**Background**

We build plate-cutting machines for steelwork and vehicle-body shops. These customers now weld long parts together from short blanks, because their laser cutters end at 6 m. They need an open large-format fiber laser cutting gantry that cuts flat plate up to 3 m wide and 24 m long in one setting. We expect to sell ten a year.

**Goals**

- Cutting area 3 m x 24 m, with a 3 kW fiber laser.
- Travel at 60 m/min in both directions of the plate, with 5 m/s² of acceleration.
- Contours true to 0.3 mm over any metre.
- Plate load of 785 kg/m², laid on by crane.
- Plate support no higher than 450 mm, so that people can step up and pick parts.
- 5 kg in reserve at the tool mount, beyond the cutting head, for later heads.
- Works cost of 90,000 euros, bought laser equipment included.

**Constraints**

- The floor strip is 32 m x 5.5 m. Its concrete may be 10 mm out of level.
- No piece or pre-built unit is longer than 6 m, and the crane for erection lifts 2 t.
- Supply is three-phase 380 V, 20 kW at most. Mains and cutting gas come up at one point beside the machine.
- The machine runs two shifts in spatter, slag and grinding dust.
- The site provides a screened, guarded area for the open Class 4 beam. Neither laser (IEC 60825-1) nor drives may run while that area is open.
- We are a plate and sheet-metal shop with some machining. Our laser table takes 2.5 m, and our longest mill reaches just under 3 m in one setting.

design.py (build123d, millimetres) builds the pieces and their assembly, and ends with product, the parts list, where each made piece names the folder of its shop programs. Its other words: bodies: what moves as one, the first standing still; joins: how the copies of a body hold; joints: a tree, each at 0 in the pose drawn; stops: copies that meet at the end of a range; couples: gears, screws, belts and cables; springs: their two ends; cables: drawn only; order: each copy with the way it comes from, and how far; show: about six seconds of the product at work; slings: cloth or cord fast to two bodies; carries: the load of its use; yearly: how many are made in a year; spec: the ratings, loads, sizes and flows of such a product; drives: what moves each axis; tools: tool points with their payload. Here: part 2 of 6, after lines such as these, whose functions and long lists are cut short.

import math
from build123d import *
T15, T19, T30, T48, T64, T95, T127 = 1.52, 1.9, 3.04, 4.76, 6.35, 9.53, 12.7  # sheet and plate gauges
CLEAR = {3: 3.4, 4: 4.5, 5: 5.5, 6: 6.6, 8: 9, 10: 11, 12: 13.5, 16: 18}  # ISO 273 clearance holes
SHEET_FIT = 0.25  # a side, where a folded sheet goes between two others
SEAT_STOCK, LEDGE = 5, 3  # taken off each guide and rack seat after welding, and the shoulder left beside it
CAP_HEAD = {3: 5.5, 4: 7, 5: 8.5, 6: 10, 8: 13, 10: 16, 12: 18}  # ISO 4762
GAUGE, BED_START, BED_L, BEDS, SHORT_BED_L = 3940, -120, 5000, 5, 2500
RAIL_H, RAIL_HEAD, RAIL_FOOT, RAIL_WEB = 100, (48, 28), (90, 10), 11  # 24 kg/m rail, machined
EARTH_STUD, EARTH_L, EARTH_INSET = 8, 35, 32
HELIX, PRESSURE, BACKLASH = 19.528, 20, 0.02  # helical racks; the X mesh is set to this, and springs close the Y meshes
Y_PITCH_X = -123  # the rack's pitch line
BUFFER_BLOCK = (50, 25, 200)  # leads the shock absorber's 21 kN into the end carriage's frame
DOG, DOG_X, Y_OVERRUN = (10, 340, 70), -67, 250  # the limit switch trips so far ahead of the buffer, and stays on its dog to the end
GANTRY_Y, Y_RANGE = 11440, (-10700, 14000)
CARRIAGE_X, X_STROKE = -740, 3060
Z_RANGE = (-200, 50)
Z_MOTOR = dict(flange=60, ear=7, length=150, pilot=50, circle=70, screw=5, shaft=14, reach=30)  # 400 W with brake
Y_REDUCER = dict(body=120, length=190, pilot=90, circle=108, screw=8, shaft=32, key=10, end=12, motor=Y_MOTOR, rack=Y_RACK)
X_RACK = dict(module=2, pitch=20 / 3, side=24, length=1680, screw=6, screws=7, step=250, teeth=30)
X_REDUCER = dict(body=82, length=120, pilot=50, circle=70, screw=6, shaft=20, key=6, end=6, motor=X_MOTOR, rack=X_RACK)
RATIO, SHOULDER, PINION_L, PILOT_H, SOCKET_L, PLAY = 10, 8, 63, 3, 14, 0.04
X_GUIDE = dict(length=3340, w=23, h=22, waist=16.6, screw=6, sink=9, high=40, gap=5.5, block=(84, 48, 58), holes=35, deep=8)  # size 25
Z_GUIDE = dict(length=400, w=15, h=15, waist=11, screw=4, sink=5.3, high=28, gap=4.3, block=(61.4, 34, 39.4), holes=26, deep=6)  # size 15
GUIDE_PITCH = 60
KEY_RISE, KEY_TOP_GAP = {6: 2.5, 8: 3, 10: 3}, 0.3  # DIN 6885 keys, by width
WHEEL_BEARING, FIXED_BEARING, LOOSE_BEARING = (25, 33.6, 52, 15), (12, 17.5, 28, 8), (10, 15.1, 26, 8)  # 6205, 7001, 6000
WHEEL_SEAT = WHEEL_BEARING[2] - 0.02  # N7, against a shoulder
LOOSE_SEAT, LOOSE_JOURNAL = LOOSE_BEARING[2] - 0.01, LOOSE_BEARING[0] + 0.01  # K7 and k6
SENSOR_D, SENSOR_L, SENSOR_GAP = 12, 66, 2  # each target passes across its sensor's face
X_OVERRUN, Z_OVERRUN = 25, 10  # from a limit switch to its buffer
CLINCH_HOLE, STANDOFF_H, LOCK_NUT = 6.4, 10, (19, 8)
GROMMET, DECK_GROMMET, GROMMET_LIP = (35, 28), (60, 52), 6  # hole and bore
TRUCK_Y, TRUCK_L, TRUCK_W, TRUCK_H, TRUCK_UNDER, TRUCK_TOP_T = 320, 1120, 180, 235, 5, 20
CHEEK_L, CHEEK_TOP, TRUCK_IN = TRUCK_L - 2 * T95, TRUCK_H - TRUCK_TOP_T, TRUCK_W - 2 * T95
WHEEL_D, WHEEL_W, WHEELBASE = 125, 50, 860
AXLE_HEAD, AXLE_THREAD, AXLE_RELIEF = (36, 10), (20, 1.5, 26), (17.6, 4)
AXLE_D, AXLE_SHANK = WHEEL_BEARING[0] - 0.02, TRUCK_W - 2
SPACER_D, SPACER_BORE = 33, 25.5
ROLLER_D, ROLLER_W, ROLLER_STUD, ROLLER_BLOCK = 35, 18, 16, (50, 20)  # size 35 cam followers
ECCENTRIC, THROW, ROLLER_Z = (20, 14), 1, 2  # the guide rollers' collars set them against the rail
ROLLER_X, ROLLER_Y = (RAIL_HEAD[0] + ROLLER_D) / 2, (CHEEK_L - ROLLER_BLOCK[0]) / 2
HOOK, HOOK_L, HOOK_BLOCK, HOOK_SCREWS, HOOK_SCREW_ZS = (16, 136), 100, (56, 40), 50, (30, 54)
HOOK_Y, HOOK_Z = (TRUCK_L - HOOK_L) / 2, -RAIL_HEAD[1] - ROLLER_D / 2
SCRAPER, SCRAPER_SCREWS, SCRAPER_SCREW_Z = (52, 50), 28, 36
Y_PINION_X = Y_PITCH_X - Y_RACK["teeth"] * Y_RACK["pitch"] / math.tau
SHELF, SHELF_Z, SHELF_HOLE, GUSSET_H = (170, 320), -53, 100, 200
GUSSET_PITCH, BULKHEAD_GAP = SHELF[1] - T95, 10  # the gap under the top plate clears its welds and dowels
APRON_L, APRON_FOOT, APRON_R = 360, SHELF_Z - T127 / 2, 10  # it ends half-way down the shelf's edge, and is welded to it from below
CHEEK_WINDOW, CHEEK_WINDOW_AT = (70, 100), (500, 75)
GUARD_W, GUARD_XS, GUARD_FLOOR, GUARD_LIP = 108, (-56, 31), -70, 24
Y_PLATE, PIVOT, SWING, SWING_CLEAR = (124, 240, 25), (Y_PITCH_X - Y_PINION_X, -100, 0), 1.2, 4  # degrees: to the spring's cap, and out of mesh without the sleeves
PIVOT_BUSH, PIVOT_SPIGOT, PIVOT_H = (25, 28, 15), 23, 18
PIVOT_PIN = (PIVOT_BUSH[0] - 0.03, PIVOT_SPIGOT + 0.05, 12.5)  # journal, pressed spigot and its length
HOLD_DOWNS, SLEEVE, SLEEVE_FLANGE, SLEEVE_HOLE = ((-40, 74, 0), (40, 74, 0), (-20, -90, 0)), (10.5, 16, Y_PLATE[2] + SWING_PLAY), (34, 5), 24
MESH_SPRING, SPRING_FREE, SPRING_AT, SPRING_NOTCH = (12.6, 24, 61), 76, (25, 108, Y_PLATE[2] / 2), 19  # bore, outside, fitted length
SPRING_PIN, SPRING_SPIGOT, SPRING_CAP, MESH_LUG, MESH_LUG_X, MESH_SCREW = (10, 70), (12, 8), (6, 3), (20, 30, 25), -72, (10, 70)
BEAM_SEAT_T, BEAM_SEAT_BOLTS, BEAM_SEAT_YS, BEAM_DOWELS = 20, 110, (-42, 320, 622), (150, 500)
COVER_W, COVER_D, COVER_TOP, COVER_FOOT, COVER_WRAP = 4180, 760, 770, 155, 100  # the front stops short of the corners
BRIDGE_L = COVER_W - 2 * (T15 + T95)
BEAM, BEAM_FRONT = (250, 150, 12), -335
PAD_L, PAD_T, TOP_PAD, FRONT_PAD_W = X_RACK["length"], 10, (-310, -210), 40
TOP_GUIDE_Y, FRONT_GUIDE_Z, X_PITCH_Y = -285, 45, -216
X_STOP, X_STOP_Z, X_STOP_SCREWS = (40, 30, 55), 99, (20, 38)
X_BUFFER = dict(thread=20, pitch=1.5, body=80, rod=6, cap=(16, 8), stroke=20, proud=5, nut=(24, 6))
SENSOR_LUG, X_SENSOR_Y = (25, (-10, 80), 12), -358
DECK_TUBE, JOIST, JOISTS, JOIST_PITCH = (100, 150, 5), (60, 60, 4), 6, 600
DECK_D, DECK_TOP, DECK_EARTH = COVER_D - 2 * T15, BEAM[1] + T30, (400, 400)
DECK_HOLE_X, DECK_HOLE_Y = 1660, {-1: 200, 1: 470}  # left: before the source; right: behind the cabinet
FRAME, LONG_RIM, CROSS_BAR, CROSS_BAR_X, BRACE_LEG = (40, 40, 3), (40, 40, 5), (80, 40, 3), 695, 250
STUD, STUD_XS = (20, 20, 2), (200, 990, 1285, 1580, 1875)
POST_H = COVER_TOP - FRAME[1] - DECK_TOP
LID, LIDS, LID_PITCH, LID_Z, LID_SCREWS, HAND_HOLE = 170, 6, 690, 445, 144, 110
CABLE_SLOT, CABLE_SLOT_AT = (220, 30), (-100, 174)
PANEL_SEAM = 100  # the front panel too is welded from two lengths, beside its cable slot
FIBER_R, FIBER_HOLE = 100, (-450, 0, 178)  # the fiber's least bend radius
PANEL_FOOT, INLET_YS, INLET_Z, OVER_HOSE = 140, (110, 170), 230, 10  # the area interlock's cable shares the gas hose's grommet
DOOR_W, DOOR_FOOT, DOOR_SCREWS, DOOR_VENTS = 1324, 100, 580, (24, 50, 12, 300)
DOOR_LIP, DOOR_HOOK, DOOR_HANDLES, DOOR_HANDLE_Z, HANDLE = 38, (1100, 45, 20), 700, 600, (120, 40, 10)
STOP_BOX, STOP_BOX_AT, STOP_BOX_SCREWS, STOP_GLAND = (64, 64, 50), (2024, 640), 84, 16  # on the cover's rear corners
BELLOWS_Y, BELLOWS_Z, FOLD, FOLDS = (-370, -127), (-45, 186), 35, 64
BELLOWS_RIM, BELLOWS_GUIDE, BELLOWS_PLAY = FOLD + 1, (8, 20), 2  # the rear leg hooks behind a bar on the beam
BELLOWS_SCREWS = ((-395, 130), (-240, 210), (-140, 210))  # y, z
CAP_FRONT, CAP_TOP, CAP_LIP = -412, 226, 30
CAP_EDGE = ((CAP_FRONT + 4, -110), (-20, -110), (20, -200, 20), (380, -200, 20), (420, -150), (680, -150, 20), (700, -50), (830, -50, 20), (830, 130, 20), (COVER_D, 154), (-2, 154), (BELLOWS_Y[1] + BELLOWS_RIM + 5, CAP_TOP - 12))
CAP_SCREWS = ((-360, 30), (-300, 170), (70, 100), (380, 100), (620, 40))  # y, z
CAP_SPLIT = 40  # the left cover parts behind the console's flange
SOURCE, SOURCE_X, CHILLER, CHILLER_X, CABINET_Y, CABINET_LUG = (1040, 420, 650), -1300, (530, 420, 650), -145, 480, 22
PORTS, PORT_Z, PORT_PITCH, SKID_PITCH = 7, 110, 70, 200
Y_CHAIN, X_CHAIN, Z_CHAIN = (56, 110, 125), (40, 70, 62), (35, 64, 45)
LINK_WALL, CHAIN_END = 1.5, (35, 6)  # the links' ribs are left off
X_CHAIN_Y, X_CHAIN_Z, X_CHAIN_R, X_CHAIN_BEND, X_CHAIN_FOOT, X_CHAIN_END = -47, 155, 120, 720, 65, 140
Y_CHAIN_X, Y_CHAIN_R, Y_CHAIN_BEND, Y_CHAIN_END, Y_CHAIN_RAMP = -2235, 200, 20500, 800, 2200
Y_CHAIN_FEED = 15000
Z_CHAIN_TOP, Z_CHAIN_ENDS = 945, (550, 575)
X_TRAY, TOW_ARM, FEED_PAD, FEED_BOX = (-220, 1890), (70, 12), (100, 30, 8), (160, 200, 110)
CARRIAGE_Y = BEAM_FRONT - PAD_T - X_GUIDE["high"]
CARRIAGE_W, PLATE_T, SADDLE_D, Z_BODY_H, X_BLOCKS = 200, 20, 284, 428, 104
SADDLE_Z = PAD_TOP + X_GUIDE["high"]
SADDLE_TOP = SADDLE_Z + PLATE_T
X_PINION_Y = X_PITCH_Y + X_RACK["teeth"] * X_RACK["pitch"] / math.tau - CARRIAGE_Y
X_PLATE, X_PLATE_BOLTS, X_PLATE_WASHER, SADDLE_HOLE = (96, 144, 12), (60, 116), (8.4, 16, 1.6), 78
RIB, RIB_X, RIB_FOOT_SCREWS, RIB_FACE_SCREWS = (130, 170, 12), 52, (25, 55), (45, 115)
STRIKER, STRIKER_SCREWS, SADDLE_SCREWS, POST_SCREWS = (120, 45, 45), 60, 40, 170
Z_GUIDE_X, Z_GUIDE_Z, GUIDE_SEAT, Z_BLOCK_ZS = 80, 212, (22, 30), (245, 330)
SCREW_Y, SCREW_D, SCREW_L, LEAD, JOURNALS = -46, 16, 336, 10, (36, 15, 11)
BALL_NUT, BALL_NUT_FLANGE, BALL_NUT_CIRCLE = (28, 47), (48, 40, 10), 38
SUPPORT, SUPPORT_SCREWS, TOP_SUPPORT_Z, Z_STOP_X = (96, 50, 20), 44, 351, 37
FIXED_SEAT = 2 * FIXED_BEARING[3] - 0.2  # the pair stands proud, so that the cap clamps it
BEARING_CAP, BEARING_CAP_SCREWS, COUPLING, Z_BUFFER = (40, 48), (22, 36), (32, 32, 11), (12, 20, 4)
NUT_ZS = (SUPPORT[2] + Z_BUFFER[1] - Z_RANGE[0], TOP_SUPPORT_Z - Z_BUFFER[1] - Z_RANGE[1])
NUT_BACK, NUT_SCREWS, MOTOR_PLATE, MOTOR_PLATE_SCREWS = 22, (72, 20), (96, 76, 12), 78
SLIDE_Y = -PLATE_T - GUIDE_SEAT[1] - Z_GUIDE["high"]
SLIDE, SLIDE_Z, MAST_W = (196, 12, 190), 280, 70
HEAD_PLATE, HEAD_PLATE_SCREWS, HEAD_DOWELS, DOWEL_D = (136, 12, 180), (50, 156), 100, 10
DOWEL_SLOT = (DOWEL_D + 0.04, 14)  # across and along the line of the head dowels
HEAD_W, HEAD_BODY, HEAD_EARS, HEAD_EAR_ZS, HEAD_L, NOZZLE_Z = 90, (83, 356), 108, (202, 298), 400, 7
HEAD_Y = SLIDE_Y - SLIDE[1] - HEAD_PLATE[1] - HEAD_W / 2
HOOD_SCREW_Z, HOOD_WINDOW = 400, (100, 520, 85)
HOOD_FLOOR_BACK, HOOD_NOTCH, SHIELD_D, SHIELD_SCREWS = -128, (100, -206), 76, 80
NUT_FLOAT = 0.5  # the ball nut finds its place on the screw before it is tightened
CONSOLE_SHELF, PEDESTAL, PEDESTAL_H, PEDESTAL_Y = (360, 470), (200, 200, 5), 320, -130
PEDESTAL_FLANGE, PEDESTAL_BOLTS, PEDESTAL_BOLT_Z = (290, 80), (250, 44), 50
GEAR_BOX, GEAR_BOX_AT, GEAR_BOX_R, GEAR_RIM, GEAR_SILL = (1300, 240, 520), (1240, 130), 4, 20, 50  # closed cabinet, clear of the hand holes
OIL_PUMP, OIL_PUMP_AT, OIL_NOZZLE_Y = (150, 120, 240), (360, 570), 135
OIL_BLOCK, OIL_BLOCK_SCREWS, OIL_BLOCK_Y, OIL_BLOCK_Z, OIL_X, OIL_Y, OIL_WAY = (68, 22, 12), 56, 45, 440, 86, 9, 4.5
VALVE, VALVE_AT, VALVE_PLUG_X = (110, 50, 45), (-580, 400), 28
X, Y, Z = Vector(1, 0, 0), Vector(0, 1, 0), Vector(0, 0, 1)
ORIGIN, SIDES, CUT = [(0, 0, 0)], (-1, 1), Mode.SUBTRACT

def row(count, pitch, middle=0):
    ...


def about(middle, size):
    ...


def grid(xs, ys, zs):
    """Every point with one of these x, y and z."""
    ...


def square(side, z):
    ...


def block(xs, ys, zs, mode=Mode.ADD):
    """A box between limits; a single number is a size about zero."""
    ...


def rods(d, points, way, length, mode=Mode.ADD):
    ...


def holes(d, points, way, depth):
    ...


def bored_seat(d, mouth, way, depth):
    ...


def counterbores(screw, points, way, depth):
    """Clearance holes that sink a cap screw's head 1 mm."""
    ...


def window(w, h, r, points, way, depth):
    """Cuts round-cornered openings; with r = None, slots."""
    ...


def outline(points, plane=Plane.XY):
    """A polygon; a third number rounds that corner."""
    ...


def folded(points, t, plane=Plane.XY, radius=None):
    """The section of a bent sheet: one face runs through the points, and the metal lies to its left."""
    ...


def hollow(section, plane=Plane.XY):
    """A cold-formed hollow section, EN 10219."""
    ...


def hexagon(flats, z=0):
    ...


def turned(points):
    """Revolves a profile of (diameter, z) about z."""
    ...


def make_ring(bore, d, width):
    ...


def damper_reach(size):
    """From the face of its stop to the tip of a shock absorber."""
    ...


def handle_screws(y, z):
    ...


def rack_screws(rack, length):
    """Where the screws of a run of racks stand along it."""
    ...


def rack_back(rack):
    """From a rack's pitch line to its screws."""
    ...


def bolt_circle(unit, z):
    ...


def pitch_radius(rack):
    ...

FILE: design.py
def make_pinion(unit):
    rack = unit["rack"]
    r, m, count, wide = pitch_radius(rack), rack["module"], rack["teeth"], rack["side"] - 2
    angle = math.atan(math.tan(math.radians(PRESSURE)) / math.cos(math.radians(HELIX)))
    twist = wide * math.tan(math.radians(HELIX)) / r

    def flank(tooth, side, radius):
        roll = math.acos(min(1, r * math.cos(angle) / radius))
        a = math.tau * tooth / count - twist / 2 + side * ((rack["pitch"] / 2 - BACKLASH) / (2 * r) + math.tan(angle) - angle - math.tan(roll) + roll)
        return radius * math.cos(a), radius * math.sin(a)

    radii = (r - 1.25 * m, r - 0.6 * m, r, r + 0.5 * m, r + m)
    teeth = outline([flank(k, side, radius) for k in range(count) for side in SIDES for radius in radii[::-side]])
    with BuildPart() as pinion:
        loft([Pos(0, 0, k * wide / 2 - PINION_L) * Rot(0, 0, k * math.degrees(twist) / 2) * teeth.face() for k in range(3)], ruled=True, clean=False)
        rods(unit["shaft"] + 20, ORIGIN, -Z, PINION_L - 1)
        holes(unit["shaft"], ORIGIN, -Z, PINION_L)
        block((0, unit["shaft"] / 2 + KEY_RISE[unit["key"]] + KEY_TOP_GAP), unit["key"], (-PINION_L, 0), CUT)  # DIN 6885 keyway
    return pinion.part


def reducer_seat(unit, thick):
    bored_seat(unit["pilot"], (0, 0, thick), -Z, thick)
    counterbores(unit["screw"], bolt_circle(unit, 0), Z, thick)


def make_y_drive_plate():
    """The swing arm; its spring lies in the notch."""
    (x, y), (seat, middle, _) = (v / 2 for v in Y_PLATE[:2]), SPRING_AT
    notch = middle - SPRING_NOTCH
    with BuildPart() as plate:
        extrude(outline([(-x, -y, 6), (x, -y, 6), (x, y, 6), (seat, y, 1), (seat, notch, 7), (-x, notch, 6)]), Y_PLATE[2])
        reducer_seat(Y_REDUCER, Y_PLATE[2])
        bored_seat(PIVOT_BUSH[1], (*PIVOT[:2], Y_PLATE[2]), -Z, Y_PLATE[2])
        holes(SLEEVE_HOLE, HOLD_DOWNS, Z, Y_PLATE[2])
        holes(SPRING_PIN[0], [SPRING_AT], X, x - seat)
    return plate.part


def make_pivot_pin():
    d, spigot, foot = PIVOT_PIN
    with BuildPart() as pin:
        turned([(0, -foot), (spigot - 1, -foot), (spigot, 0.5 - foot), (spigot, 0), (d, 0), (d, PIVOT_H - 1), (d - 2, PIVOT_H), (0, PIVOT_H)])
    return pin.part


def make_hold_down_sleeve():
    """Its screw clamps it to the shelf, and the drive plate slides under its flange."""
    (bore, d, high), (flange, thick) = SLEEVE, SLEEVE_FLANGE
    with BuildPart() as sleeve:
        turned([(bore, 0), (d, 0), (d, high), (flange, high), (flange, high + thick), (bore, high + thick)])
    return sleeve.part


def make_spring_cap():
    (thick, socket), d, (spigot, reach) = SPRING_CAP, MESH_SPRING[1], SPRING_SPIGOT
    with BuildPart() as cap:
        turned([(0, -reach), (spigot - 2, -reach), (spigot, 1 - reach), (spigot, 0), (d, 0), (d, thick), (0, thick)])
        holes(MESH_SCREW[0] + 0.5, [(0, 0, thick)], -Z, socket)
    return cap.part


def make_x_drive_plate():
    """Its slots along x set the mesh."""
    with BuildPart() as plate:
        with BuildSketch():
            RectangleRounded(*X_PLATE[:2], 6)
        extrude(amount=X_PLATE[2])
        reducer_seat(X_REDUCER, X_PLATE[2])
        window(15, CLEAR[8], None, grid(about(0, X_PLATE_BOLTS[0]), about(0, X_PLATE_BOLTS[1]), 0), Z, X_PLATE[2])
    return plate.part


# ---- Profile guides, along x
def guide_screws(guide):
    return row(int((guide["length"] - 16) // GUIDE_PITCH) + 1, GUIDE_PITCH)


def guide_section(guide, play=0):
    w, n, h = guide["w"] / 2 + play, guide["waist"] / 2 + play, guide["h"]
    half = [(w, 0), (w, 0.45 * h), (n, 0.58 * h), (n, 0.68 * h), (w, 0.8 * h), (w, 0.95 * h + play), (w - 0.05 * h, h + play)]
    return outline(half + [(-y, z) for y, z in half[::-1]], Plane.YZ)


def make_guide(guide):
    with BuildPart() as rail:
        extrude(guide_section(guide), guide["length"] / 2, both=True)
        with Locations(grid(guide_screws(guide), 0, guide["h"])):
            CounterBoreHole(CLEAR[guide["screw"]] / 2, CAP_HEAD[guide["screw"]] / 2 + 0.4, guide["sink"], guide["h"])
    return rail.part


def make_guide_block(guide):
    length, w, steel = guide["block"]
    with BuildPart() as runner:
        block(steel, w, (guide["gap"], guide["high"]))
        block(length, w - 1.5, (guide["gap"], guide["high"] - 1.5))  # end caps and seals
        extrude(guide_section(guide, 0.05), length, both=True, mode=CUT)
        holes(guide["screw"], square(guide["holes"], guide["high"]), -Z, guide["deep"])
    return runner.part


# ---- End carriages
def make_inner_cheek():
    """Its apron reaches down to the drive shelf, and takes the pinion's thrust in its own plane."""
    half = [(APRON_L / 2, APRON_FOOT, APRON_R), (APRON_L / 2, TRUCK_UNDER, APRON_R), (CHEEK_L / 2, TRUCK_UNDER), (CHEEK_L / 2, CHEEK_TOP)]
    with BuildPart() as cheek:
        extrude(outline(half + [(-p[0], *p[1:]) for p in half[::-1]], Plane.YZ), T95)
        holes(WHEEL_BEARING[0], grid(0, about(0, WHEELBASE), WHEEL_D / 2), X, T95)
    return cheek.part


def make_guide_cheek():
    """The master carriage's inner cheek: guide rollers and limit switches are set through its windows."""
    with BuildPart() as cheek:
        add(make_inner_cheek())
        window(*CHEEK_WINDOW, 10, grid(0, about(0, 2 * CHEEK_WINDOW_AT[0]), CHEEK_WINDOW_AT[1]), X, T95)
    return cheek.part


def make_outer_cheek():
    with BuildPart() as cheek:
        block((0, T95), CHEEK_L, (TRUCK_UNDER, CHEEK_TOP))
        holes(WHEEL_BEARING[0], grid(0, about(0, WHEELBASE), WHEEL_D / 2), X, T95)
        holes(8, grid(0, [y for s in SIDES for y in about(s * HOOK_Y, HOOK_SCREWS)], HOOK_SCREW_ZS), X, T95)
    return cheek.part


def make_truck_end():
    half = [(RAIL_HEAD[0] / 2 + 6, TRUCK_UNDER), (RAIL_HEAD[0] / 2 + 6, -8), (TRUCK_W / 2, -8, 5), (TRUCK_W / 2, CHEEK_TOP)]
    with BuildPart() as end:
        extrude(outline(half + [(-p[0], *p[1:]) for p in half[::-1]], Plane.XZ), T95)
        holes(6, grid(about(0, SCRAPER_SCREWS), 0, SCRAPER_SCREW_Z), -Y, T95)
    return end.part


def make_truck_bulkhead():
    """Ties the cheeks together behind a drive gusset."""
    with BuildPart() as bulkhead:
        block(TRUCK_IN, T95, (TRUCK_UNDER, CHEEK_TOP - BULKHEAD_GAP))
    return bulkhead.part


def make_buffer_block():
    with BuildPart() as bar:
        block(*BUFFER_BLOCK[:2], (0, BUFFER_BLOCK[2]))
    return bar.part


def make_truck_top():
    with BuildPart() as top:
        block(TRUCK_W, about(TRUCK_Y, TRUCK_L), (-TRUCK_TOP_T, 0))
        holes(12, grid(about(0, BEAM_SEAT_BOLTS), BEAM_SEAT_YS, 0), -Z, TRUCK_TOP_T)
        holes(DOWEL_D, grid(0, BEAM_DOWELS, 0), -Z, TRUCK_TOP_T)
    return top.part


def make_roller_block():
    with BuildPart() as bar:
        block(TRUCK_IN, ROLLER_BLOCK[0], (0, ROLLER_BLOCK[1]))
        holes(ECCENTRIC[0], grid(about(0, 2 * ROLLER_X), THROW, 0), Z, ROLLER_BLOCK[1])
        holes(SENSOR_D, [(DOG_X, 0, 0)], Z, ROLLER_BLOCK[1])
    return bar.part


def make_hook_stud():
    with BuildPart() as stud:
        turned([(0, 32), (ROLLER_STUD, 32), (ROLLER_STUD, 0), (27, 0), (27, -3), (20, -3), (20, 1 - ROLLER_W), (27, 1 - ROLLER_W), (27, -2 - ROLLER_W), (0, -2 - ROLLER_W)])
    return stud.part


def make_roller_stud():
    with BuildPart() as stud:
        add(make_hook_stud())
        rods(ECCENTRIC[0] - PLAY, [(0, THROW, 0)], Z, ECCENTRIC[1])
    return stud.part


def make_guide_roller():
    with BuildPart() as roller:
        turned([(27.4, -1), (ROLLER_D, -1), (ROLLER_D, -1 - ROLLER_W), (27.4, -1 - ROLLER_W), (27.4, 1.1 - ROLLER_W), (20.1, 1.1 - ROLLER_W), (20.1, -3.1), (27.4, -3.1)])
    return roller.part


def make_wheel():
    seat, wide = WHEEL_SEAT, WHEEL_BEARING[3]
    half = [(seat - 8, WHEEL_W / 2 - wide), (seat, WHEEL_W / 2 - wide), (seat, WHEEL_W / 2 - 1), (seat + 2, WHEEL_W / 2), (WHEEL_D - 4, WHEEL_W / 2), (WHEEL_D, WHEEL_W / 2 - 2)]
    with BuildPart() as wheel:
        turned(half + [(d, -z) for d, z in half[::-1]])
    return wheel.part


def make_axle():
    d, (thread, pitch, length), (relief, groove), shank = AXLE_D, AXLE_THREAD, AXLE_RELIEF, AXLE_SHANK
    with BuildPart() as axle:
        turned([(0, 0), (d, 0), (d, shank - 1), (d - 2, shank), (relief, shank), (relief, shank + groove), (thread, shank + groove),
                (thread, shank + length - pitch), (thread - 2 * pitch, shank + length), (0, shank + length)])
        extrude(hexagon(AXLE_HEAD[0]), -AXLE_HEAD[1])
    return axle.part


def make_wheel_spacer():
    return make_ring(SPACER_BORE, SPACER_D, (TRUCK_IN - WHEEL_W) / 2)


def make_bearing_spacer():
    return make_ring(SPACER_BORE, SPACER_D, WHEEL_W - 2 * WHEEL_BEARING[3])


def hook_screws(x):
    return grid(x, about(0, HOOK_SCREWS), [z - HOOK_Z for z in HOOK_SCREW_ZS])


def make_rail_hook():
    """Carries a roller under the rail's head, which keeps the wheel down when the gantry speeds up."""
    with BuildPart() as hook:
        block((0, HOOK[0]), HOOK_L, (-HOOK_BLOCK[1] / 2, HOOK[1] - HOOK_BLOCK[1] / 2))
        holes(CLEAR[8], hook_screws(0), X, HOOK[0])  # their play sets the roller against the rail
    return hook.part


def make_hook_block():
    with BuildPart() as bar:
        block((-HOOK_BLOCK[0], 0), HOOK_L, HOOK_BLOCK[1])
        holes(ROLLER_STUD, [(-HOOK_BLOCK[0], 0, 0)], X, 40)
    return bar.part


GUARD_SCREWS = grid(-10, about(0, GUARD_W + GUARD_LIP + 4), -T127)


def make_pinion_guard():
    """A tray round the pinion. With it and the pinion off, the drive lifts out of its shelf and is drawn inboard, beyond the table's end."""
    (back, front), half = GUARD_XS, GUARD_W / 2
    side = [(half, GUARD_FLOOR), (half, -T127 - T19), (half + GUARD_LIP, -T127 - T19)]
    with BuildPart() as guard:
        extrude(folded([(-y, z) for y, z in side[::-1]] + side, T19, Plane.YZ.offset(back + 6)), front - back - 6)
        extrude(folded([(back, -T127 - 2), (back, GUARD_FLOOR), (back + 15, GUARD_FLOOR)], T19, Plane.XZ), half - 6, both=True)
        holes(CLEAR[5], GUARD_SCREWS, -Z, T19)
    return guard.part


def make_scraper():
    with BuildPart() as scraper:
        block(SCRAPER[0], (0, T30), (0, SCRAPER[1]))
        window(CLEAR[6], 12, None, grid(about(0, SCRAPER_SCREWS), 0, SCRAPER_SCREW_Z), Y, T30)
    return scraper.part


def make_drive_shelf():
    back = -TRUCK_W / 2 - Y_PINION_X
    with BuildPart() as shelf:
        block((back - SHELF[0], back), SHELF[1], (-T127, 0))
        holes(SHELF_HOLE, ORIGIN, -Z, T127)
        holes(8, [(Y_PITCH_X - Y_PINION_X, OIL_NOZZLE_Y, 0)], -Z, T127)
        holes(PIVOT_SPIGOT, [PIVOT], -Z, T127)
        holes(10, HOLD_DOWNS, -Z, T127)
        holes(5, GUARD_SCREWS, Z, T127)
    return shelf.part


def make_drive_gusset():
    with BuildPart() as gusset:
        extrude(outline([(0, 0), (0, GUSSET_H), (-20, GUSSET_H), (10 - SHELF[0], 20), (10 - SHELF[0], 0)], Plane.XZ), T95 / 2, both=True)
    return gusset.part


def make_mesh_lug():
    with BuildPart() as lug:
        block((-MESH_LUG[0], 0), MESH_LUG[1], (0, MESH_LUG[2]))
        holes(MESH_SCREW[0], [(0, 0, SPRING_AT[2])], -X, MESH_LUG[0])
    return lug.part


def make_tow_arm():
    with BuildPart() as arm:
        block((-Y_CHAIN[1] / 2, -Y_CHAIN_X - (GAUGE + TRUCK_W) / 2), TOW_ARM[0], (0, TOW_ARM[1]))
        holes(5, grid(about(0, Y_CHAIN[1] / 2), 0, 0), Z, TOW_ARM[1])
    return arm.part


# ---- Bridge
def make_beam_seat():
    with BuildPart() as seat:
        block(TRUCK_W, (BEAM_FRONT, DECK_D), (-BEAM_SEAT_T, 0))
        holes(CLEAR[12], grid(about(0, BEAM_SEAT_BOLTS), BEAM_SEAT_YS, 0), -Z, BEAM_SEAT_T)
        holes(DOWEL_D, grid(0, BEAM_DOWELS, 0), -Z, BEAM_SEAT_T)
    return seat.part


X_STOP_X = (X_STROKE + STRIKER[0]) / 2 + damper_reach(X_BUFFER)
X_STOP_SCREW_XS = [s * x for s in SIDES for x in about(X_STOP_X + X_STOP[0] / 2, X_STOP_SCREWS[0])]
TOP_SEATS = ((TOP_PAD[0] - TOP_GUIDE_Y, X_GUIDE["w"] / 2), (X_PITCH_Y + X_RACK["module"] - X_RACK["side"] - TOP_GUIDE_Y, TOP_PAD[1] - TOP_GUIDE_Y))
FRONT_SEATS = ((-X_GUIDE["w"] / 2, FRONT_PAD_W / 2),)


def make_beam():
    with BuildPart() as beam:
        extrude(hollow(BEAM, Plane.YZ), BRIDGE_L / 2, both=True)
        holes(6, grid(X_STOP_SCREW_XS, -BEAM[0] / 2, about(X_STOP_Z - BEAM[1] / 2, X_STOP_SCREWS[1])), Y, BEAM[2])
        holes(8, [(0, 0, -BEAM[1] / 2)], Z, BEAM[2])  # weld vent
    return beam.part


def seated_pad(ys, seats):
    """A bar with sunk seats; guide and rack lie against the land that is left."""
    block(PAD_L, ys, (-PAD_T, LEDGE))
    for seat in seats:
        block(PAD_L, seat, (0, LEDGE), CUT)


def make_top_pad():
    with BuildPart() as pad:
        seated_pad([y - TOP_GUIDE_Y for y in TOP_PAD], TOP_SEATS)
        holes(6, grid(row(PAD_L // GUIDE_PITCH, GUIDE_PITCH), 0, 0), -Z, PAD_T)
        holes(6, grid(rack_screws(X_RACK, PAD_L), X_PITCH_Y - rack_back(X_RACK) - TOP_GUIDE_Y, 0), -Z, PAD_T)
    return pad.part


def make_front_pad():
    with BuildPart() as pad:
        seated_pad(FRONT_PAD_W, FRONT_SEATS)
        holes(6, grid(row(PAD_L // GUIDE_PITCH, GUIDE_PITCH), 0, 0), -Z, PAD_T)
    return pad.part


def make_x_stop():
    with BuildPart() as stop:
        block((0, X_STOP[0]), *X_STOP[1:])
        holes(X_BUFFER["thread"], ORIGIN, X, X_STOP[0])
        holes(CLEAR[6], grid(about(X_STOP[0] / 2, X_STOP_SCREWS[0]), -X_STOP[1] / 2, about(0, X_STOP_SCREWS[1])), Y, X_STOP[1])
    return stop.part


def make_sensor_lug():
    with BuildPart() as lug:
        block(*SENSOR_LUG[:2], (-SENSOR_LUG[2], 0))
        holes(SENSOR_D, ORIGIN, -Z, SENSOR_LUG[2])
    return lug.part


def make_bellows_guide():
    with BuildPart() as bar:
        block(BRIDGE_L - 20, (-BELLOWS_GUIDE[0], 0), (0, BELLOWS_GUIDE[1]))
    return bar.part


def make_tube(section, length):
    """A sawn hollow section along z, with a weld vent."""
    with BuildPart() as tube:
        extrude(hollow(section), length / 2, both=True)
        holes(4, [(0, -section[1] / 2, 0)], Y, section[2])
    return tube.part


DOOR_XS = row(3, DOOR_W + 2)
DOOR_SCREW_XS = [x for middle in DOOR_XS for x in row(3, DOOR_SCREWS, middle)]
DOOR_SCREW_ZS = (DOOR_FOOT + 20, COVER_TOP - FRAME[1] / 2)


def make_front_deck_tube():
    with BuildPart() as tube:
        extrude(hollow(DECK_TUBE, Plane.YZ), BRIDGE_L / 2, both=True)
        holes(8, [(0, 0, -DECK_TUBE[1] / 2)], Z, DECK_TUBE[2])  # weld vent
    return tube.part


def make_rear_deck_tube():
    with BuildPart() as tube:
        add(make_front_deck_tube())
        holes(5, grid(DOOR_SCREW_XS, DECK_TUBE[0] / 2, DOOR_SCREW_ZS[0] - DECK_TUBE[1] / 2), -Y, DECK_TUBE[2])
    return tube.part


def make_joist():
    return make_tube(JOIST, DECK_D - 2 * DECK_TUBE[0])


def make_right_bridge_end():
    front, back, top = BELLOWS_Y[0] - BELLOWS_RIM, BELLOWS_Y[1] + BELLOWS_RIM, BELLOWS_Z[1] + BELLOWS_RIM
    with BuildPart() as end:
        extrude(outline([(front, BELLOWS_Z[0]), (BEAM_FRONT, BELLOWS_Z[0]), (BEAM_FRONT + 45, 0), (DECK_D, 0), (DECK_D, BEAM[1]), (back, BEAM[1]), (back, top), (front, top)], Plane.YZ), T95 / 2, both=True)
        holes(5, [(-T95 / 2, y, z) for y, z in BELLOWS_SCREWS + CAP_SCREWS], X, T95)
    return end.part


def pedestal_bolts(x):
    return grid(x, about(PEDESTAL_Y, PEDESTAL_BOLTS[0]), about(PEDESTAL_BOLT_Z, PEDESTAL_BOLTS[1]))


def make_left_bridge_end():
    with BuildPart() as end:
        add(make_right_bridge_end())
        holes(10, pedestal_bolts(-T95 / 2), X, T95)
    return end.part


def cabinet_lugs(size, x=0, y=0, z=0):
    return grid(about(x, size[0] + 2 * CABINET_LUG), about(y, SKID_PITCH), z)


GEAR_FOOT_SCREWS = grid(row(4, 400), about(GEAR_BOX[1] / 2, 150), 0)
VALVE_LUGS, PUMP_LUGS = (grid(0, about(0, size[1] + 24), 0) for size in (VALVE, OIL_PUMP))
DECK_NUTS = [Vector(at) + p for at, points in ((GEAR_BOX_AT, GEAR_FOOT_SCREWS), (OIL_PUMP_AT, PUMP_LUGS), (VALVE_AT, VALVE_LUGS)) for p in points]
SHELF_NUTS = grid(X_CHAIN_FOOT - CHAIN_END[0] / 2, about(0, X_CHAIN[1] / 2), 0)


def make_deck(side):
    """One half of the floor under the cover, from the gantry's middle outward."""
    with BuildPart() as deck:
        block((side * 0.5, side * (COVER_W / 2 - 4)), (T15, COVER_D - T15), (-T30, 0))
        holes(DECK_GROMMET[0], [(side * DECK_HOLE_X, DECK_HOLE_Y[side], 0)], -Z, T30)
        holes(CLEAR[8], cabinet_lugs(SOURCE, SOURCE_X, CABINET_Y) + cabinet_lugs(CHILLER, CHILLER_X, CABINET_Y), -Z, T30)
        holes(24, grid(about(side * GAUGE / 2, BEAM_SEAT_BOLTS), BEAM_SEAT_YS[1:], 0) + grid(side * GAUGE / 2, BEAM_DOWELS, 0), -Z, T30)  # to reach the seat's screws and dowels
        holes(CLINCH_HOLE, DECK_NUTS, -Z, T30)
        if side > 0:
            holes(CLEAR[EARTH_STUD], [(*DECK_EARTH, 0)], -Z, T30)
    return deck.part


def make_left_deck():
    return make_deck(-1)


def make_right_deck():
    return make_deck(1)


def make_chain_shelf():
    front, back = BEAM_FRONT + BEAM[0] - X_CHAIN_Y, T15 - X_CHAIN_Y
    with BuildPart() as shelf:
        extrude(folded([(back, -40), (back, 0), (front, 0), (front, -40)], T30, Plane.YZ.offset(X_TRAY[0])), X_TRAY[1] - X_TRAY[0])
        holes(CLINCH_HOLE, SHELF_NUTS, -Z, T30)
    return shelf.part


# ---- Gantry cover
def make_cover_post():
    return make_tube(FRAME, POST_H)


def make_cover_stud():
    return make_tube(STUD, POST_H)


def make_front_rim():
    with BuildPart() as rim:
        extrude(hollow(LONG_RIM, Plane.YZ), COVER_W / 2 - 4, both=True)
    return rim.part


def make_rear_rim():
    with BuildPart() as rim:
        add(make_front_rim())
        holes(5, grid(DOOR_SCREW_XS, LONG_RIM[0] / 2, 0), -Y, LONG_RIM[2])
    return rim.part


def make_end_rim():
    return make_tube(FRAME, DECK_D - 2 * FRAME[0])


def make_cross_bar():
    return make_tube(CROSS_BAR, DECK_D - 2 * FRAME[0])


def make_corner_brace():
    half = BRACE_LEG / math.sqrt(2)
    with BuildPart() as brace:
        extrude(hollow(STUD, Plane.YZ), BRACE_LEG, both=True)
        extrude(outline([(0, -half), (2 * half, half), (-2 * half, half)]), STUD[1], both=True, mode=Mode.INTERSECT)  # mitres
    return brace.part


LID_XS = row(LIDS, LID_PITCH)


def panel_length(start, end):
    lids = [x for x in LID_XS if start < x < end]
    block((start, end), (0, T15), (PANEL_FOOT, COVER_TOP))
    holes(HAND_HOLE, grid(lids, 0, LID_Z), Y, T15)
    holes(CLINCH_HOLE, grid(lids, 0, about(LID_Z, LID_SCREWS)), Y, T15)


def make_front_panel():
    with BuildPart() as panel:
        panel_length(COVER_WRAP - COVER_W / 2, PANEL_SEAM)
        holes(GROMMET[0], [FIBER_HOLE], Y, T15)
        window(*CABLE_SLOT, None, [(CABLE_SLOT_AT[0], 0, CABLE_SLOT_AT[1])], Y, T15)
    return panel.part


def make_panel_extension():
    with BuildPart() as panel:
        panel_length(PANEL_SEAM, COVER_W / 2 - COVER_WRAP)
    return panel.part


def make_hand_hole_lid():
    with BuildPart() as lid:
        with BuildSketch():
            RectangleRounded(LID, LID, 4)
        extrude(amount=T64)
        holes(CLEAR[5], grid(0, about(0, LID_SCREWS), 0), Z, T64)
    return lid.part

def make_end_panel(side):
    wrap, stop_x = -side * (COVER_WRAP - 0.3), side * (STOP_BOX_AT[0] - COVER_W / 2)
    with BuildPart() as panel:
        extrude(folded([(wrap, 0), (0, 0), (0, COVER_D), (wrap, COVER_D)][::side], T15, Plane.XY.offset(COVER_FOOT)), COVER_TOP - COVER_FOOT)
        holes(STOP_GLAND + 1, [(stop_x, COVER_D, STOP_BOX_AT[1])], -Y, T15)
        holes(CLINCH_HOLE, grid(stop_x, COVER_D, about(STOP_BOX_AT[1], STOP_BOX_SCREWS)), -Y, T15)
        if side < 0:
            holes(GROMMET[0], grid(0, INLET_YS, INLET_Z), X, T15)
    return panel.part


def make_left_end_panel():
    return make_end_panel(-1)


def make_right_end_panel():
    return make_end_panel(1)


def make_rear_door():
    """It hangs on the rim by its lip until it is lifted off by its handles."""
    (count, pitch, w, h), (length, reach, drop), top = DOOR_VENTS, DOOR_HOOK, COVER_TOP + T15
    with BuildPart() as door:
        extrude(folded([(0, DOOR_FOOT), (0, top), (-DOOR_LIP, top)], T15, Plane.YZ), DOOR_W / 2, both=True)
        extrude(folded([(10 - DOOR_LIP, top), (-reach, top), (-reach, top - drop)], T15, Plane.YZ), length / 2, both=True)
        holes(CLEAR[5], grid(row(3, DOOR_SCREWS), 0, DOOR_SCREW_ZS) + handle_screws(0, DOOR_HANDLE_Z), -Y, T15)
        window(w, h, None, grid(row(count, pitch), 0, DECK_TOP + 60 + h / 2), -Y, T15)
    return door.part


def make_right_side_cover():
    with BuildPart() as cover:
        extrude(outline([*CAP_EDGE, (CAP_EDGE[-1][0], CAP_TOP - 4), (CAP_FRONT + 4, CAP_TOP - 4)], Plane.YZ), -T15)
        extrude(folded([(-CAP_LIP, CAP_FRONT), (0, CAP_FRONT), (0, CAP_FRONT + 10)], T15, Plane.XY.offset(CAP_EDGE[0][1])), CAP_TOP - 6 - CAP_EDGE[0][1])
        extrude(folded([(0, CAP_TOP - 10), (0, CAP_TOP), (-CAP_LIP, CAP_TOP)], T15, Plane.XZ.offset(-CAP_EDGE[-1][0])), CAP_EDGE[-1][0] - CAP_FRONT - 6)
        holes(CLEAR[5], [(0, y, z) for y, z in CAP_SCREWS], -X, T15)
    return cover.part


def left_cover(ys):
    add(make_right_side_cover())
    mirror(about=Plane.YZ, mode=Mode.REPLACE)
    block(4 * CAP_LIP, ys, 4 * CAP_TOP, Mode.INTERSECT)


def make_left_side_cover():
    with BuildPart() as cover:
        left_cover((CAP_SPLIT + SHEET_FIT, 2 * COVER_D))
    return cover.part


def make_left_nose_cover():
    """It slides off forward, past the console's flange."""
    with BuildPart() as cover:
        left_cover((2 * CAP_FRONT, CAP_SPLIT - SHEET_FIT))
        block(4 * T15, (PEDESTAL_Y - PEDESTAL_FLANGE[0] / 2 - 2, CAP_SPLIT), about(PEDESTAL_BOLT_Z, PEDESTAL_FLANGE[1] + 4), CUT)
    return cover.part


def bellows_section(inner, outer, x=0):
    """A hook over the top and the front of the beam, between two distances from the folds' inner line."""
    (front, back), (low, top), heel = BELLOWS_Y, BELLOWS_Z, BEAM[1] + BELLOWS_PLAY
    return outline([(front - inner, low), (front - inner, top + inner), (back + inner, top + inner), (back + inner, heel),
                    (back + outer, heel), (back + outer, top + outer), (front - outer, top + outer), (front - outer, low)], Plane.YZ.offset(x))


def bellows_span(side):
    return sorted((CARRIAGE_X + side * (CARRIAGE_W / 2 + 2 * T15), side * (BRIDGE_L / 2 - T15)))


def make_bellows(side):
    start, end = bellows_span(side)
    with BuildPart() as bellows:
        loft([bellows_section(k % 2 * (FOLD - 2), k % 2 * (FOLD - 2) + 2, k * (end - start) / (2 * FOLDS)).face() for k in range(2 * FOLDS + 1)], ruled=True, clean=False)
    return bellows.part


def make_bellows_frame():
    with BuildPart() as frame:
        extrude(bellows_section(-0.5, BELLOWS_RIM), T15 / 2, both=True)
        holes(CLEAR[5], [(-T15 / 2, y, z) for y, z in BELLOWS_SCREWS], X, T15)
    return frame.part


# ---- Cable chains; each lies in its xy plane, from its fixed end at the origin toward +x
def make_chain(size, corners):
    """Links along a path of corners (x, y, radius)."""
    high, wide, pitch = size
    way = rounded([("", Vector(x, y), r) for x, y, r in corners])
    path = Wire([Edge.make_line(p, q) if (a - b).length < 1e-6 else Edge.make_tangent_arc(p, a, q) for (_, p, a), (_, q, b) in zip(way, way[1:])])
    count = round(path.length / pitch)

    def spot(link, along, off):
        u = min(max(link / count + along / path.length, 0), 1)
        p = path.position_at(u) + Z.cross(path.tangent_at(u)) * off
        return p.X, p.Y

    def flank(s):
        return [spot(k, along, s * (high / 2 - notch)) for k in range(count + 1) for along, notch in ((-4, 0), (0, high / 4), (4, 0), (pitch / 2, 0)) if 0 <= k + along / pitch <= count]

    with BuildPart() as chain:
        with BuildSketch(Plane.XY.offset(-wide / 2), Plane.XY.offset(wide / 2 - LINK_WALL)):
            add(outline(flank(-1) + flank(1)[::-1]))
            with Locations([spot(k, 0, 0) for k in range(1, count)] + [spot(0, pitch / 3, 0), spot(count, -pitch / 3, 0)]):
                RegularPolygon(high / 8, 8, mode=CUT)  # pivots
        extrude(amount=LINK_WALL, dir=Z, clean=False)
        bars = [outline([spot(k + 0.5, a * pitch / 5, s * (high / 2 - 1.5 - t)) for a, t in ((-1, 0), (1, 0), (1, LINK_WALL), (-1, LINK_WALL))]).face() for k in range(count) for s in SIDES]
        extrude([Pos(0, 0, 0.5 - wide / 2) * bar for bar in bars], wide - 1, dir=Z, clean=False)
    return chain.part


def make_x_chain():
    far = X_CHAIN_BEND + X_CHAIN_R - X_CHAIN_FOOT
    return make_chain(X_CHAIN, [(0, 0, 0), (far, 0, X_CHAIN_R), (far, 2 * X_CHAIN_R, X_CHAIN_R), (CARRIAGE_X + X_CHAIN_END - X_CHAIN_FOOT, 2 * X_CHAIN_R, 0)])


def y_chain_path():
    """The upper run comes down from the loop, glides on the lower one, and rises to the tow arm."""
    far, end, top, low = Y_CHAIN_BEND + Y_CHAIN_R - Y_CHAIN_FEED, GANTRY_Y + Y_CHAIN_END - Y_CHAIN_FEED, 2 * Y_CHAIN_R, Y_CHAIN[0] + 2
    return [(0, 0, 0), (far, 0, Y_CHAIN_R), (far, top, Y_CHAIN_R), (far - 400, top, 2000), (far - 400 - Y_CHAIN_RAMP, low, 6000),
            (end + 300 + Y_CHAIN_RAMP, low, 6000), (end + 300, top, 2000), (end, top, 0)]


def make_y_chain():
    return make_chain(Y_CHAIN, y_chain_path())


Z_CHAIN_YS = (SADDLE_D + T48 + Z_CHAIN[0] / 2, SLIDE_Y - SLIDE[1] - CHAIN_END[1] - Z_CHAIN[0] / 2)
Z_CHAIN_R = (Z_CHAIN_YS[0] - Z_CHAIN_YS[1]) / 2


def make_z_chain():
    far = Z_CHAIN_TOP - Z_CHAIN_ENDS[0]
    return make_chain(Z_CHAIN, [(0, 0, 0), (far, 0, Z_CHAIN_R), (far, 2 * Z_CHAIN_R, Z_CHAIN_R), (Z_CHAIN_ENDS[1] - Z_CHAIN_ENDS[0], 2 * Z_CHAIN_R, 0)])


def make_chain_end(size, lift):
    """A chain's end bracket: its foot stands on z = 0, and the pivots in its cheeks hold the last link, which lies toward +x."""
    (high, wide, pitch), (length, thick) = size, CHAIN_END
    pivot = high / 2 + lift
    with BuildPart() as end:
        block((-length, 0), wide, (0, thick - 0.5))
        for s in SIDES:
            block((-length, 0.6 * pitch), (s * wide / 2, s * (wide / 2 + 3)), (0, 0.85 * high))
            rods(0.2 * high, [(pitch / 3, s * wide / 2, pivot)], -s * Y, 3)
        holes(CLEAR[5], chain_screws(size), Z, thick)
        holes(11, chain_screws(size, 2.5), Z, thick)
    return end.part


def chain_screws(size, z=0):
    return grid(-CHAIN_END[0] / 2, about(0, size[1] / 2), z)


def rounded(corners):
    """Turns corners (body, point, radius) into the ends of straights and arcs: (body, point, heading)."""
    ways = [(b[1] - a[1]).normalized() for a, b in zip(corners, corners[1:])]
    marks = [(corners[0][0], corners[0][1], ways[0])]
    for (body, p, r), a, b in zip(corners[1:], ways, ways[1:] + ways[-1:]):
        back = r * math.tan(math.radians(a.get_angle(b)) / 2)
        for q, way in ((p - a * back, a), (p + b * back, b)):
            if (q - marks[-1][1]).dot(way) > 0.5:
                marks.append((body, q, way))
    return marks


# ---- X carriage and Z axis
X_BLOCK_XS = [x for middle in about(0, X_BLOCKS) for x in about(middle, X_GUIDE["holes"])]
SUPPORT_ZS = (SUPPORT[2] / 2, TOP_SUPPORT_Z + SUPPORT[2] / 2)
Z_SENSOR_Z = NUT_ZS[1] + Z_RANGE[1] - Z_OVERRUN
HOOD_SCREWS = [(y - CARRIAGE_Y, z) for y, z in BELLOWS_SCREWS] + [(-PLATE_T / 2, HOOD_SCREW_Z)]
OIL_BLOCK_HOLES = grid(about(0, OIL_BLOCK_SCREWS), 0, 0)
SHIELD_HOLES = grid(row(3, SHIELD_SCREWS), -PLATE_T / 2, 0)
RACK_OILER = (OIL_X - 2, X_PITCH_Y - CARRIAGE_Y, PLATE_T)


def edge_taps(points):
    """M5 in both side edges of a carriage plate, for the hood."""
    for s in SIDES:
        holes(5, [(s * CARRIAGE_W / 2, y, z) for y, z in points], -s * X, 12)


def make_saddle():
    with BuildPart() as saddle:
        block(CARRIAGE_W, (0, SADDLE_D), (0, PLATE_T))
        holes(SADDLE_HOLE, [(0, X_PINION_Y, 0)], Z, PLATE_T)
        counterbores(6, grid(X_BLOCK_XS, about(TOP_GUIDE_Y - CARRIAGE_Y, X_GUIDE["holes"]), PLATE_T), -Z, PLATE_T)
        holes(8, grid(about(0, X_PLATE_BOLTS[1]), about(X_PINION_Y, X_PLATE_BOLTS[0]), 0), Z, PLATE_T)
        holes(CLEAR[6], grid(about(0, 2 * RIB_X), RIB_FOOT_SCREWS, 0), Z, PLATE_T)
        holes(8, grid(row(3, SADDLE_SCREWS), 0, PLATE_T / 2), Y, 19)
        holes(OIL_WAY, grid(about(0, 2 * OIL_X), (OIL_Y, TOP_GUIDE_Y - CARRIAGE_Y), 0), Z, PLATE_T)
        holes(8, [RACK_OILER], -Z, PLATE_T)
        holes(5, grid(about(0, OIL_BLOCK_SCREWS), OIL_BLOCK_Y, 0), Z, PLATE_T)
        holes(6, grid(row(3, POST_SCREWS / 2), SADDLE_D, PLATE_T / 2), -Y, 15)
        edge_taps([(y, z - SADDLE_Z) for y, z in HOOD_SCREWS if y > 0])
    return saddle.part


def make_z_body():
    with BuildPart() as body:
        block(CARRIAGE_W, (-PLATE_T, 0), (0, Z_BODY_H))
        counterbores(6, grid(X_BLOCK_XS, -PLATE_T, about(FRONT_GUIDE_Z, X_GUIDE["holes"])), Y, PLATE_T)
        counterbores(8, grid(row(3, SADDLE_SCREWS), -PLATE_T, SADDLE_Z + PLATE_T / 2), Y, PLATE_T)
        counterbores(6, grid(about(0, 2 * RIB_X), -PLATE_T, [SADDLE_TOP + z for z in RIB_FACE_SCREWS]), Y, PLATE_T)
        counterbores(6, grid(about(0, STRIKER_SCREWS), -PLATE_T, X_STOP_Z), Y, PLATE_T)
        holes(4, grid(about(0, 2 * Z_GUIDE_X), -PLATE_T, [Z_GUIDE_Z + z for z in guide_screws(Z_GUIDE)]), Y, 14)
        holes(6, grid(about(0, SUPPORT_SCREWS), -PLATE_T, SUPPORT_ZS), Y, PLATE_T)
        holes(6, grid(about(0, MOTOR_PLATE_SCREWS), -PLATE_T / 2, Z_BODY_H), -Z, 17)
        holes(SENSOR_D, [(0, -PLATE_T, Z_SENSOR_Z)], Y, PLATE_T)
        holes(5, SHIELD_HOLES, Z, 11)
        edge_taps([(y, z) for y, z in HOOD_SCREWS if y < 0])
    return body.part


def make_spatter_shield():
    """Closes the Z guides and the screw from below; lowered to cut, the slide closes them from the front."""
    with BuildPart() as shield:
        block(CARRIAGE_W, (-SHIELD_D, 0), (-T15, 0))
        holes(CLEAR[5], SHIELD_HOLES, -Z, T15)
    return shield.part


def make_carriage_rib():
    deep, high, thick = RIB
    with BuildPart() as rib:
        extrude(outline([(0, 0), (deep, 0), (deep, 15), (25, high), (0, high)], Plane.YZ), thick / 2, both=True)
        holes(6, grid(0, RIB_FOOT_SCREWS, 0), Z, 14)
        holes(6, grid(0, 0, RIB_FACE_SCREWS), Y, 16)
    return rib.part


def make_striker():
    with BuildPart() as striker:
        block(STRIKER[0], (0, STRIKER[1]), STRIKER[2])
        holes(6, grid(about(0, STRIKER_SCREWS), 0, 0), Y, 16)
    return striker.part


X_LANE_TOP = X_CHAIN_Z + 2 * X_CHAIN_R + X_CHAIN[0] / 2 + CHAIN_END[1]


def make_chain_post():
    half, top, step = CARRIAGE_W / 2 - 2, Z_CHAIN_ENDS[0] + 10 - SADDLE_Z, X_LANE_TOP - 10 - SADDLE_Z
    with BuildPart() as post:
        extrude(outline([(-half, 0), (half, 0), (half, top, 8), (-50, top, 8), (-50, step, 8), (-half, step, 8)], Plane.XZ), -T48)  # the step lets the motor cables by
        holes(CLEAR[6], grid(row(3, POST_SCREWS / 2), 0, PLATE_T / 2), Y, T48)
        holes(5, grid(about(0, Z_CHAIN[1] / 2), 0, Z_CHAIN_ENDS[0] - CHAIN_END[0] / 2 - SADDLE_Z), Y, T48)
    return post.part


def make_chain_driver():
    with BuildPart() as driver:
        block((-80, 30), (CARRIAGE_Y + SADDLE_D + T48 - X_CHAIN_Y, X_CHAIN[1] / 2), (0, T48))
        holes(5, chain_screws(X_CHAIN), Z, T48)
    return driver.part


def make_guide_seat():
    with BuildPart() as seat:
        block(Z_GUIDE["length"], GUIDE_SEAT[0], (-GUIDE_SEAT[1], 0))
        holes(CLEAR[4], grid(guide_screws(Z_GUIDE), 0, 0), -Z, GUIDE_SEAT[1])
    return seat.part


def support_block():
    """A block about the ball screw's axis that is screwed to the Z body from the front."""
    back = -PLATE_T - SCREW_Y
    block(SUPPORT[0], (back - SUPPORT[1], back), (0, SUPPORT[2]))
    counterbores(6, grid(about(0, SUPPORT_SCREWS), back - SUPPORT[1], SUPPORT[2] / 2), Y, SUPPORT[1])


def bearing_cap_screws(z):
    return grid(about(0, BEARING_CAP_SCREWS[0]), about(0, BEARING_CAP_SCREWS[1]), z)


def make_lower_support():
    with BuildPart() as support:
        support_block()
        bored_seat(LOOSE_SEAT, (0, 0, SUPPORT[2]), -Z, SUPPORT[2])
        holes(Z_BUFFER[2], [(Z_STOP_X, 0, SUPPORT[2])], -Z, 10)
    return support.part


def make_upper_support():
    with BuildPart() as support:
        support_block()
        holes(FIXED_BEARING[2] - 5, ORIGIN, Z, SUPPORT[2])
        bored_seat(FIXED_BEARING[2], (0, 0, SUPPORT[2]), -Z, FIXED_SEAT)
        holes(4, bearing_cap_screws(SUPPORT[2]), -Z, 12)
        holes(Z_BUFFER[2], [(Z_STOP_X, 0, 0)], Z, 10)
    return support.part


def make_bearing_cap():
    with BuildPart() as cap:
        with BuildSketch():
            RectangleRounded(*BEARING_CAP, 4)
        extrude(amount=T30)
        holes(FIXED_BEARING[2] - 5, ORIGIN, Z, T30)
        holes(CLEAR[4], bearing_cap_screws(0), Z, T30)
    return cap.part


def make_z_motor_plate():
    with BuildPart() as plate:
        block(MOTOR_PLATE[0], (-SCREW_Y - MOTOR_PLATE[1], -SCREW_Y), (0, MOTOR_PLATE[2]))
        bored_seat(Z_MOTOR["pilot"], (0, 0, MOTOR_PLATE[2]), -Z, MOTOR_PLATE[2])
        holes(Z_MOTOR["screw"], bolt_circle(Z_MOTOR, 0), Z, MOTOR_PLATE[2])
        holes(CLEAR[6], grid(about(0, MOTOR_PLATE_SCREWS), -PLATE_T / 2 - SCREW_Y, 0), Z, MOTOR_PLATE[2])
    return plate.part


def make_ball_screw():
    fixed, drive, loose = JOURNALS
    d, groove = LOOSE_BEARING[0], -SCREW_L - LOOSE_BEARING[3]
    with BuildPart() as screw:
        turned([(0, fixed + drive), (d, fixed + drive), (d, fixed), (FIXED_BEARING[0], fixed), (FIXED_BEARING[0], 0), (SCREW_D, 0), (SCREW_D, -SCREW_L), (LOOSE_JOURNAL, -SCREW_L),
                (LOOSE_JOURNAL, groove), (9.6, groove), (9.6, groove - 1.1), (d, groove - 1.1), (d, -SCREW_L - loose), (0, -SCREW_L - loose)])
    return screw.part


def ball_nut_screws(z):
    return square(BALL_NUT_CIRCLE / math.sqrt(2), z)


def make_ball_nut():
    d, flats, thick = BALL_NUT_FLANGE
    with BuildPart() as nut:
        rods(d, ORIGIN, -Z, thick)
        block(d, flats, 2 * thick, Mode.INTERSECT)
        rods(BALL_NUT[0] - PLAY, ORIGIN, Z, BALL_NUT[1])
        holes(CLEAR[5], ball_nut_screws(0), -Z, thick)
        Hole(SCREW_D / 2 + 0.2)
    return nut.part


def make_nut_housing():
    high = NUT_ZS[1] - NUT_ZS[0]
    with BuildPart() as housing:
        block(SUPPORT[0], (SLIDE_Y - SCREW_Y, NUT_BACK), (0, high))
        bored_seat(BALL_NUT[0] + NUT_FLOAT, (0, 0, 0), Z, high)
        holes(5, ball_nut_screws(0), Z, 14)
        holes(6, grid(about(0, NUT_SCREWS[0]), SLIDE_Y - SCREW_Y, about(high / 2, NUT_SCREWS[1])), Y, 14)
    return housing.part


def coupling_screws(y):
    return grid(COUPLING[2], y, (5, COUPLING[1] - 5))


def make_coupling():
    d, length, _ = COUPLING
    with BuildPart() as coupling:
        turned([(LOOSE_BEARING[0], 0), (d, 0), (d, 11), (d - 6, 11), (d - 6, length - 11), (d, length - 11), (d, length), (Z_MOTOR["shaft"], length), (Z_MOTOR["shaft"], 13), (LOOSE_BEARING[0], 13)])
        for zs in ((0, 11), (length - 11, length)):
            block((0, d), 1.2, zs, CUT)
        holes(3, coupling_screws(0), Y, d / 2)
        holes(CLEAR[3], coupling_screws(0), -Y, 4)
        holes(6, coupling_screws(-4), -Y, d / 2)
    return coupling.part


Z_BLOCK_SCREWS = [(x, z) for s in SIDES for x in about(s * Z_GUIDE_X, Z_GUIDE["holes"]) for middle in Z_BLOCK_ZS for z in about(middle - SLIDE_Z, Z_GUIDE["holes"])]
NUT_SCREW_ZS = about(sum(NUT_ZS) / 2 - SLIDE_Z, NUT_SCREWS[1])


def head_plate_screws(y):
    return grid(about(0, HEAD_PLATE_SCREWS[0]), y, about(0, HEAD_PLATE_SCREWS[1]))


def make_z_slide():
    w, thick, high = SLIDE
    half = [(w / 2, -high / 2, 6), (w / 2, high / 2, 6), (MAST_W / 2, high / 2, 20), (MAST_W / 2, Z_CHAIN_ENDS[1] - SLIDE_Z, 6)]
    with BuildPart() as slide:
        extrude(outline(half + [(-x, z, r) for x, z, r in half[::-1]], Plane.XZ), thick)
        counterbores(4, [(x, -thick, z) for x, z in Z_BLOCK_SCREWS], Y, thick)
        counterbores(6, grid(about(0, NUT_SCREWS[0]), -thick, NUT_SCREW_ZS), Y, thick)
        holes(6, head_plate_screws(0), -Y, thick)
        holes(DOWEL_D, grid(0, 0, about(0, HEAD_DOWELS)), -Y, thick)
        holes(5, grid(about(0, Z_CHAIN[1] / 2), 0, Z_CHAIN_ENDS[1] - CHAIN_END[0] / 2 - SLIDE_Z), -Y, thick)
        holes(5, grid(about(0, OIL_BLOCK_SCREWS), 0, OIL_BLOCK_Z - SLIDE_Z), -Y, thick)
    return slide.part


def make_head_plate():
    """The lower dowel places it; the upper one, in a slot, only keeps it upright."""
    w, thick, high = HEAD_PLATE
    lower, upper = grid(0, 0, about(0, HEAD_DOWELS))
    with BuildPart() as plate:
        with BuildSketch(Plane.XZ):
            RectangleRounded(w, high, 6)
        extrude(amount=thick)
        counterbores(6, head_plate_screws(-thick), Y, thick)
        holes(DOWEL_D, [lower], -Y, thick)
        window(*DOWEL_SLOT, None, [upper], -Y, thick)
        holes(6, grid(about(0, HEAD_EARS), 0, [NOZZLE_Z + z - SLIDE_Z for z in HEAD_EAR_ZS]), -Y, thick)
    return plate.part


HEAD_PORT_Y = Z_CHAIN_YS[1] - HEAD_Y
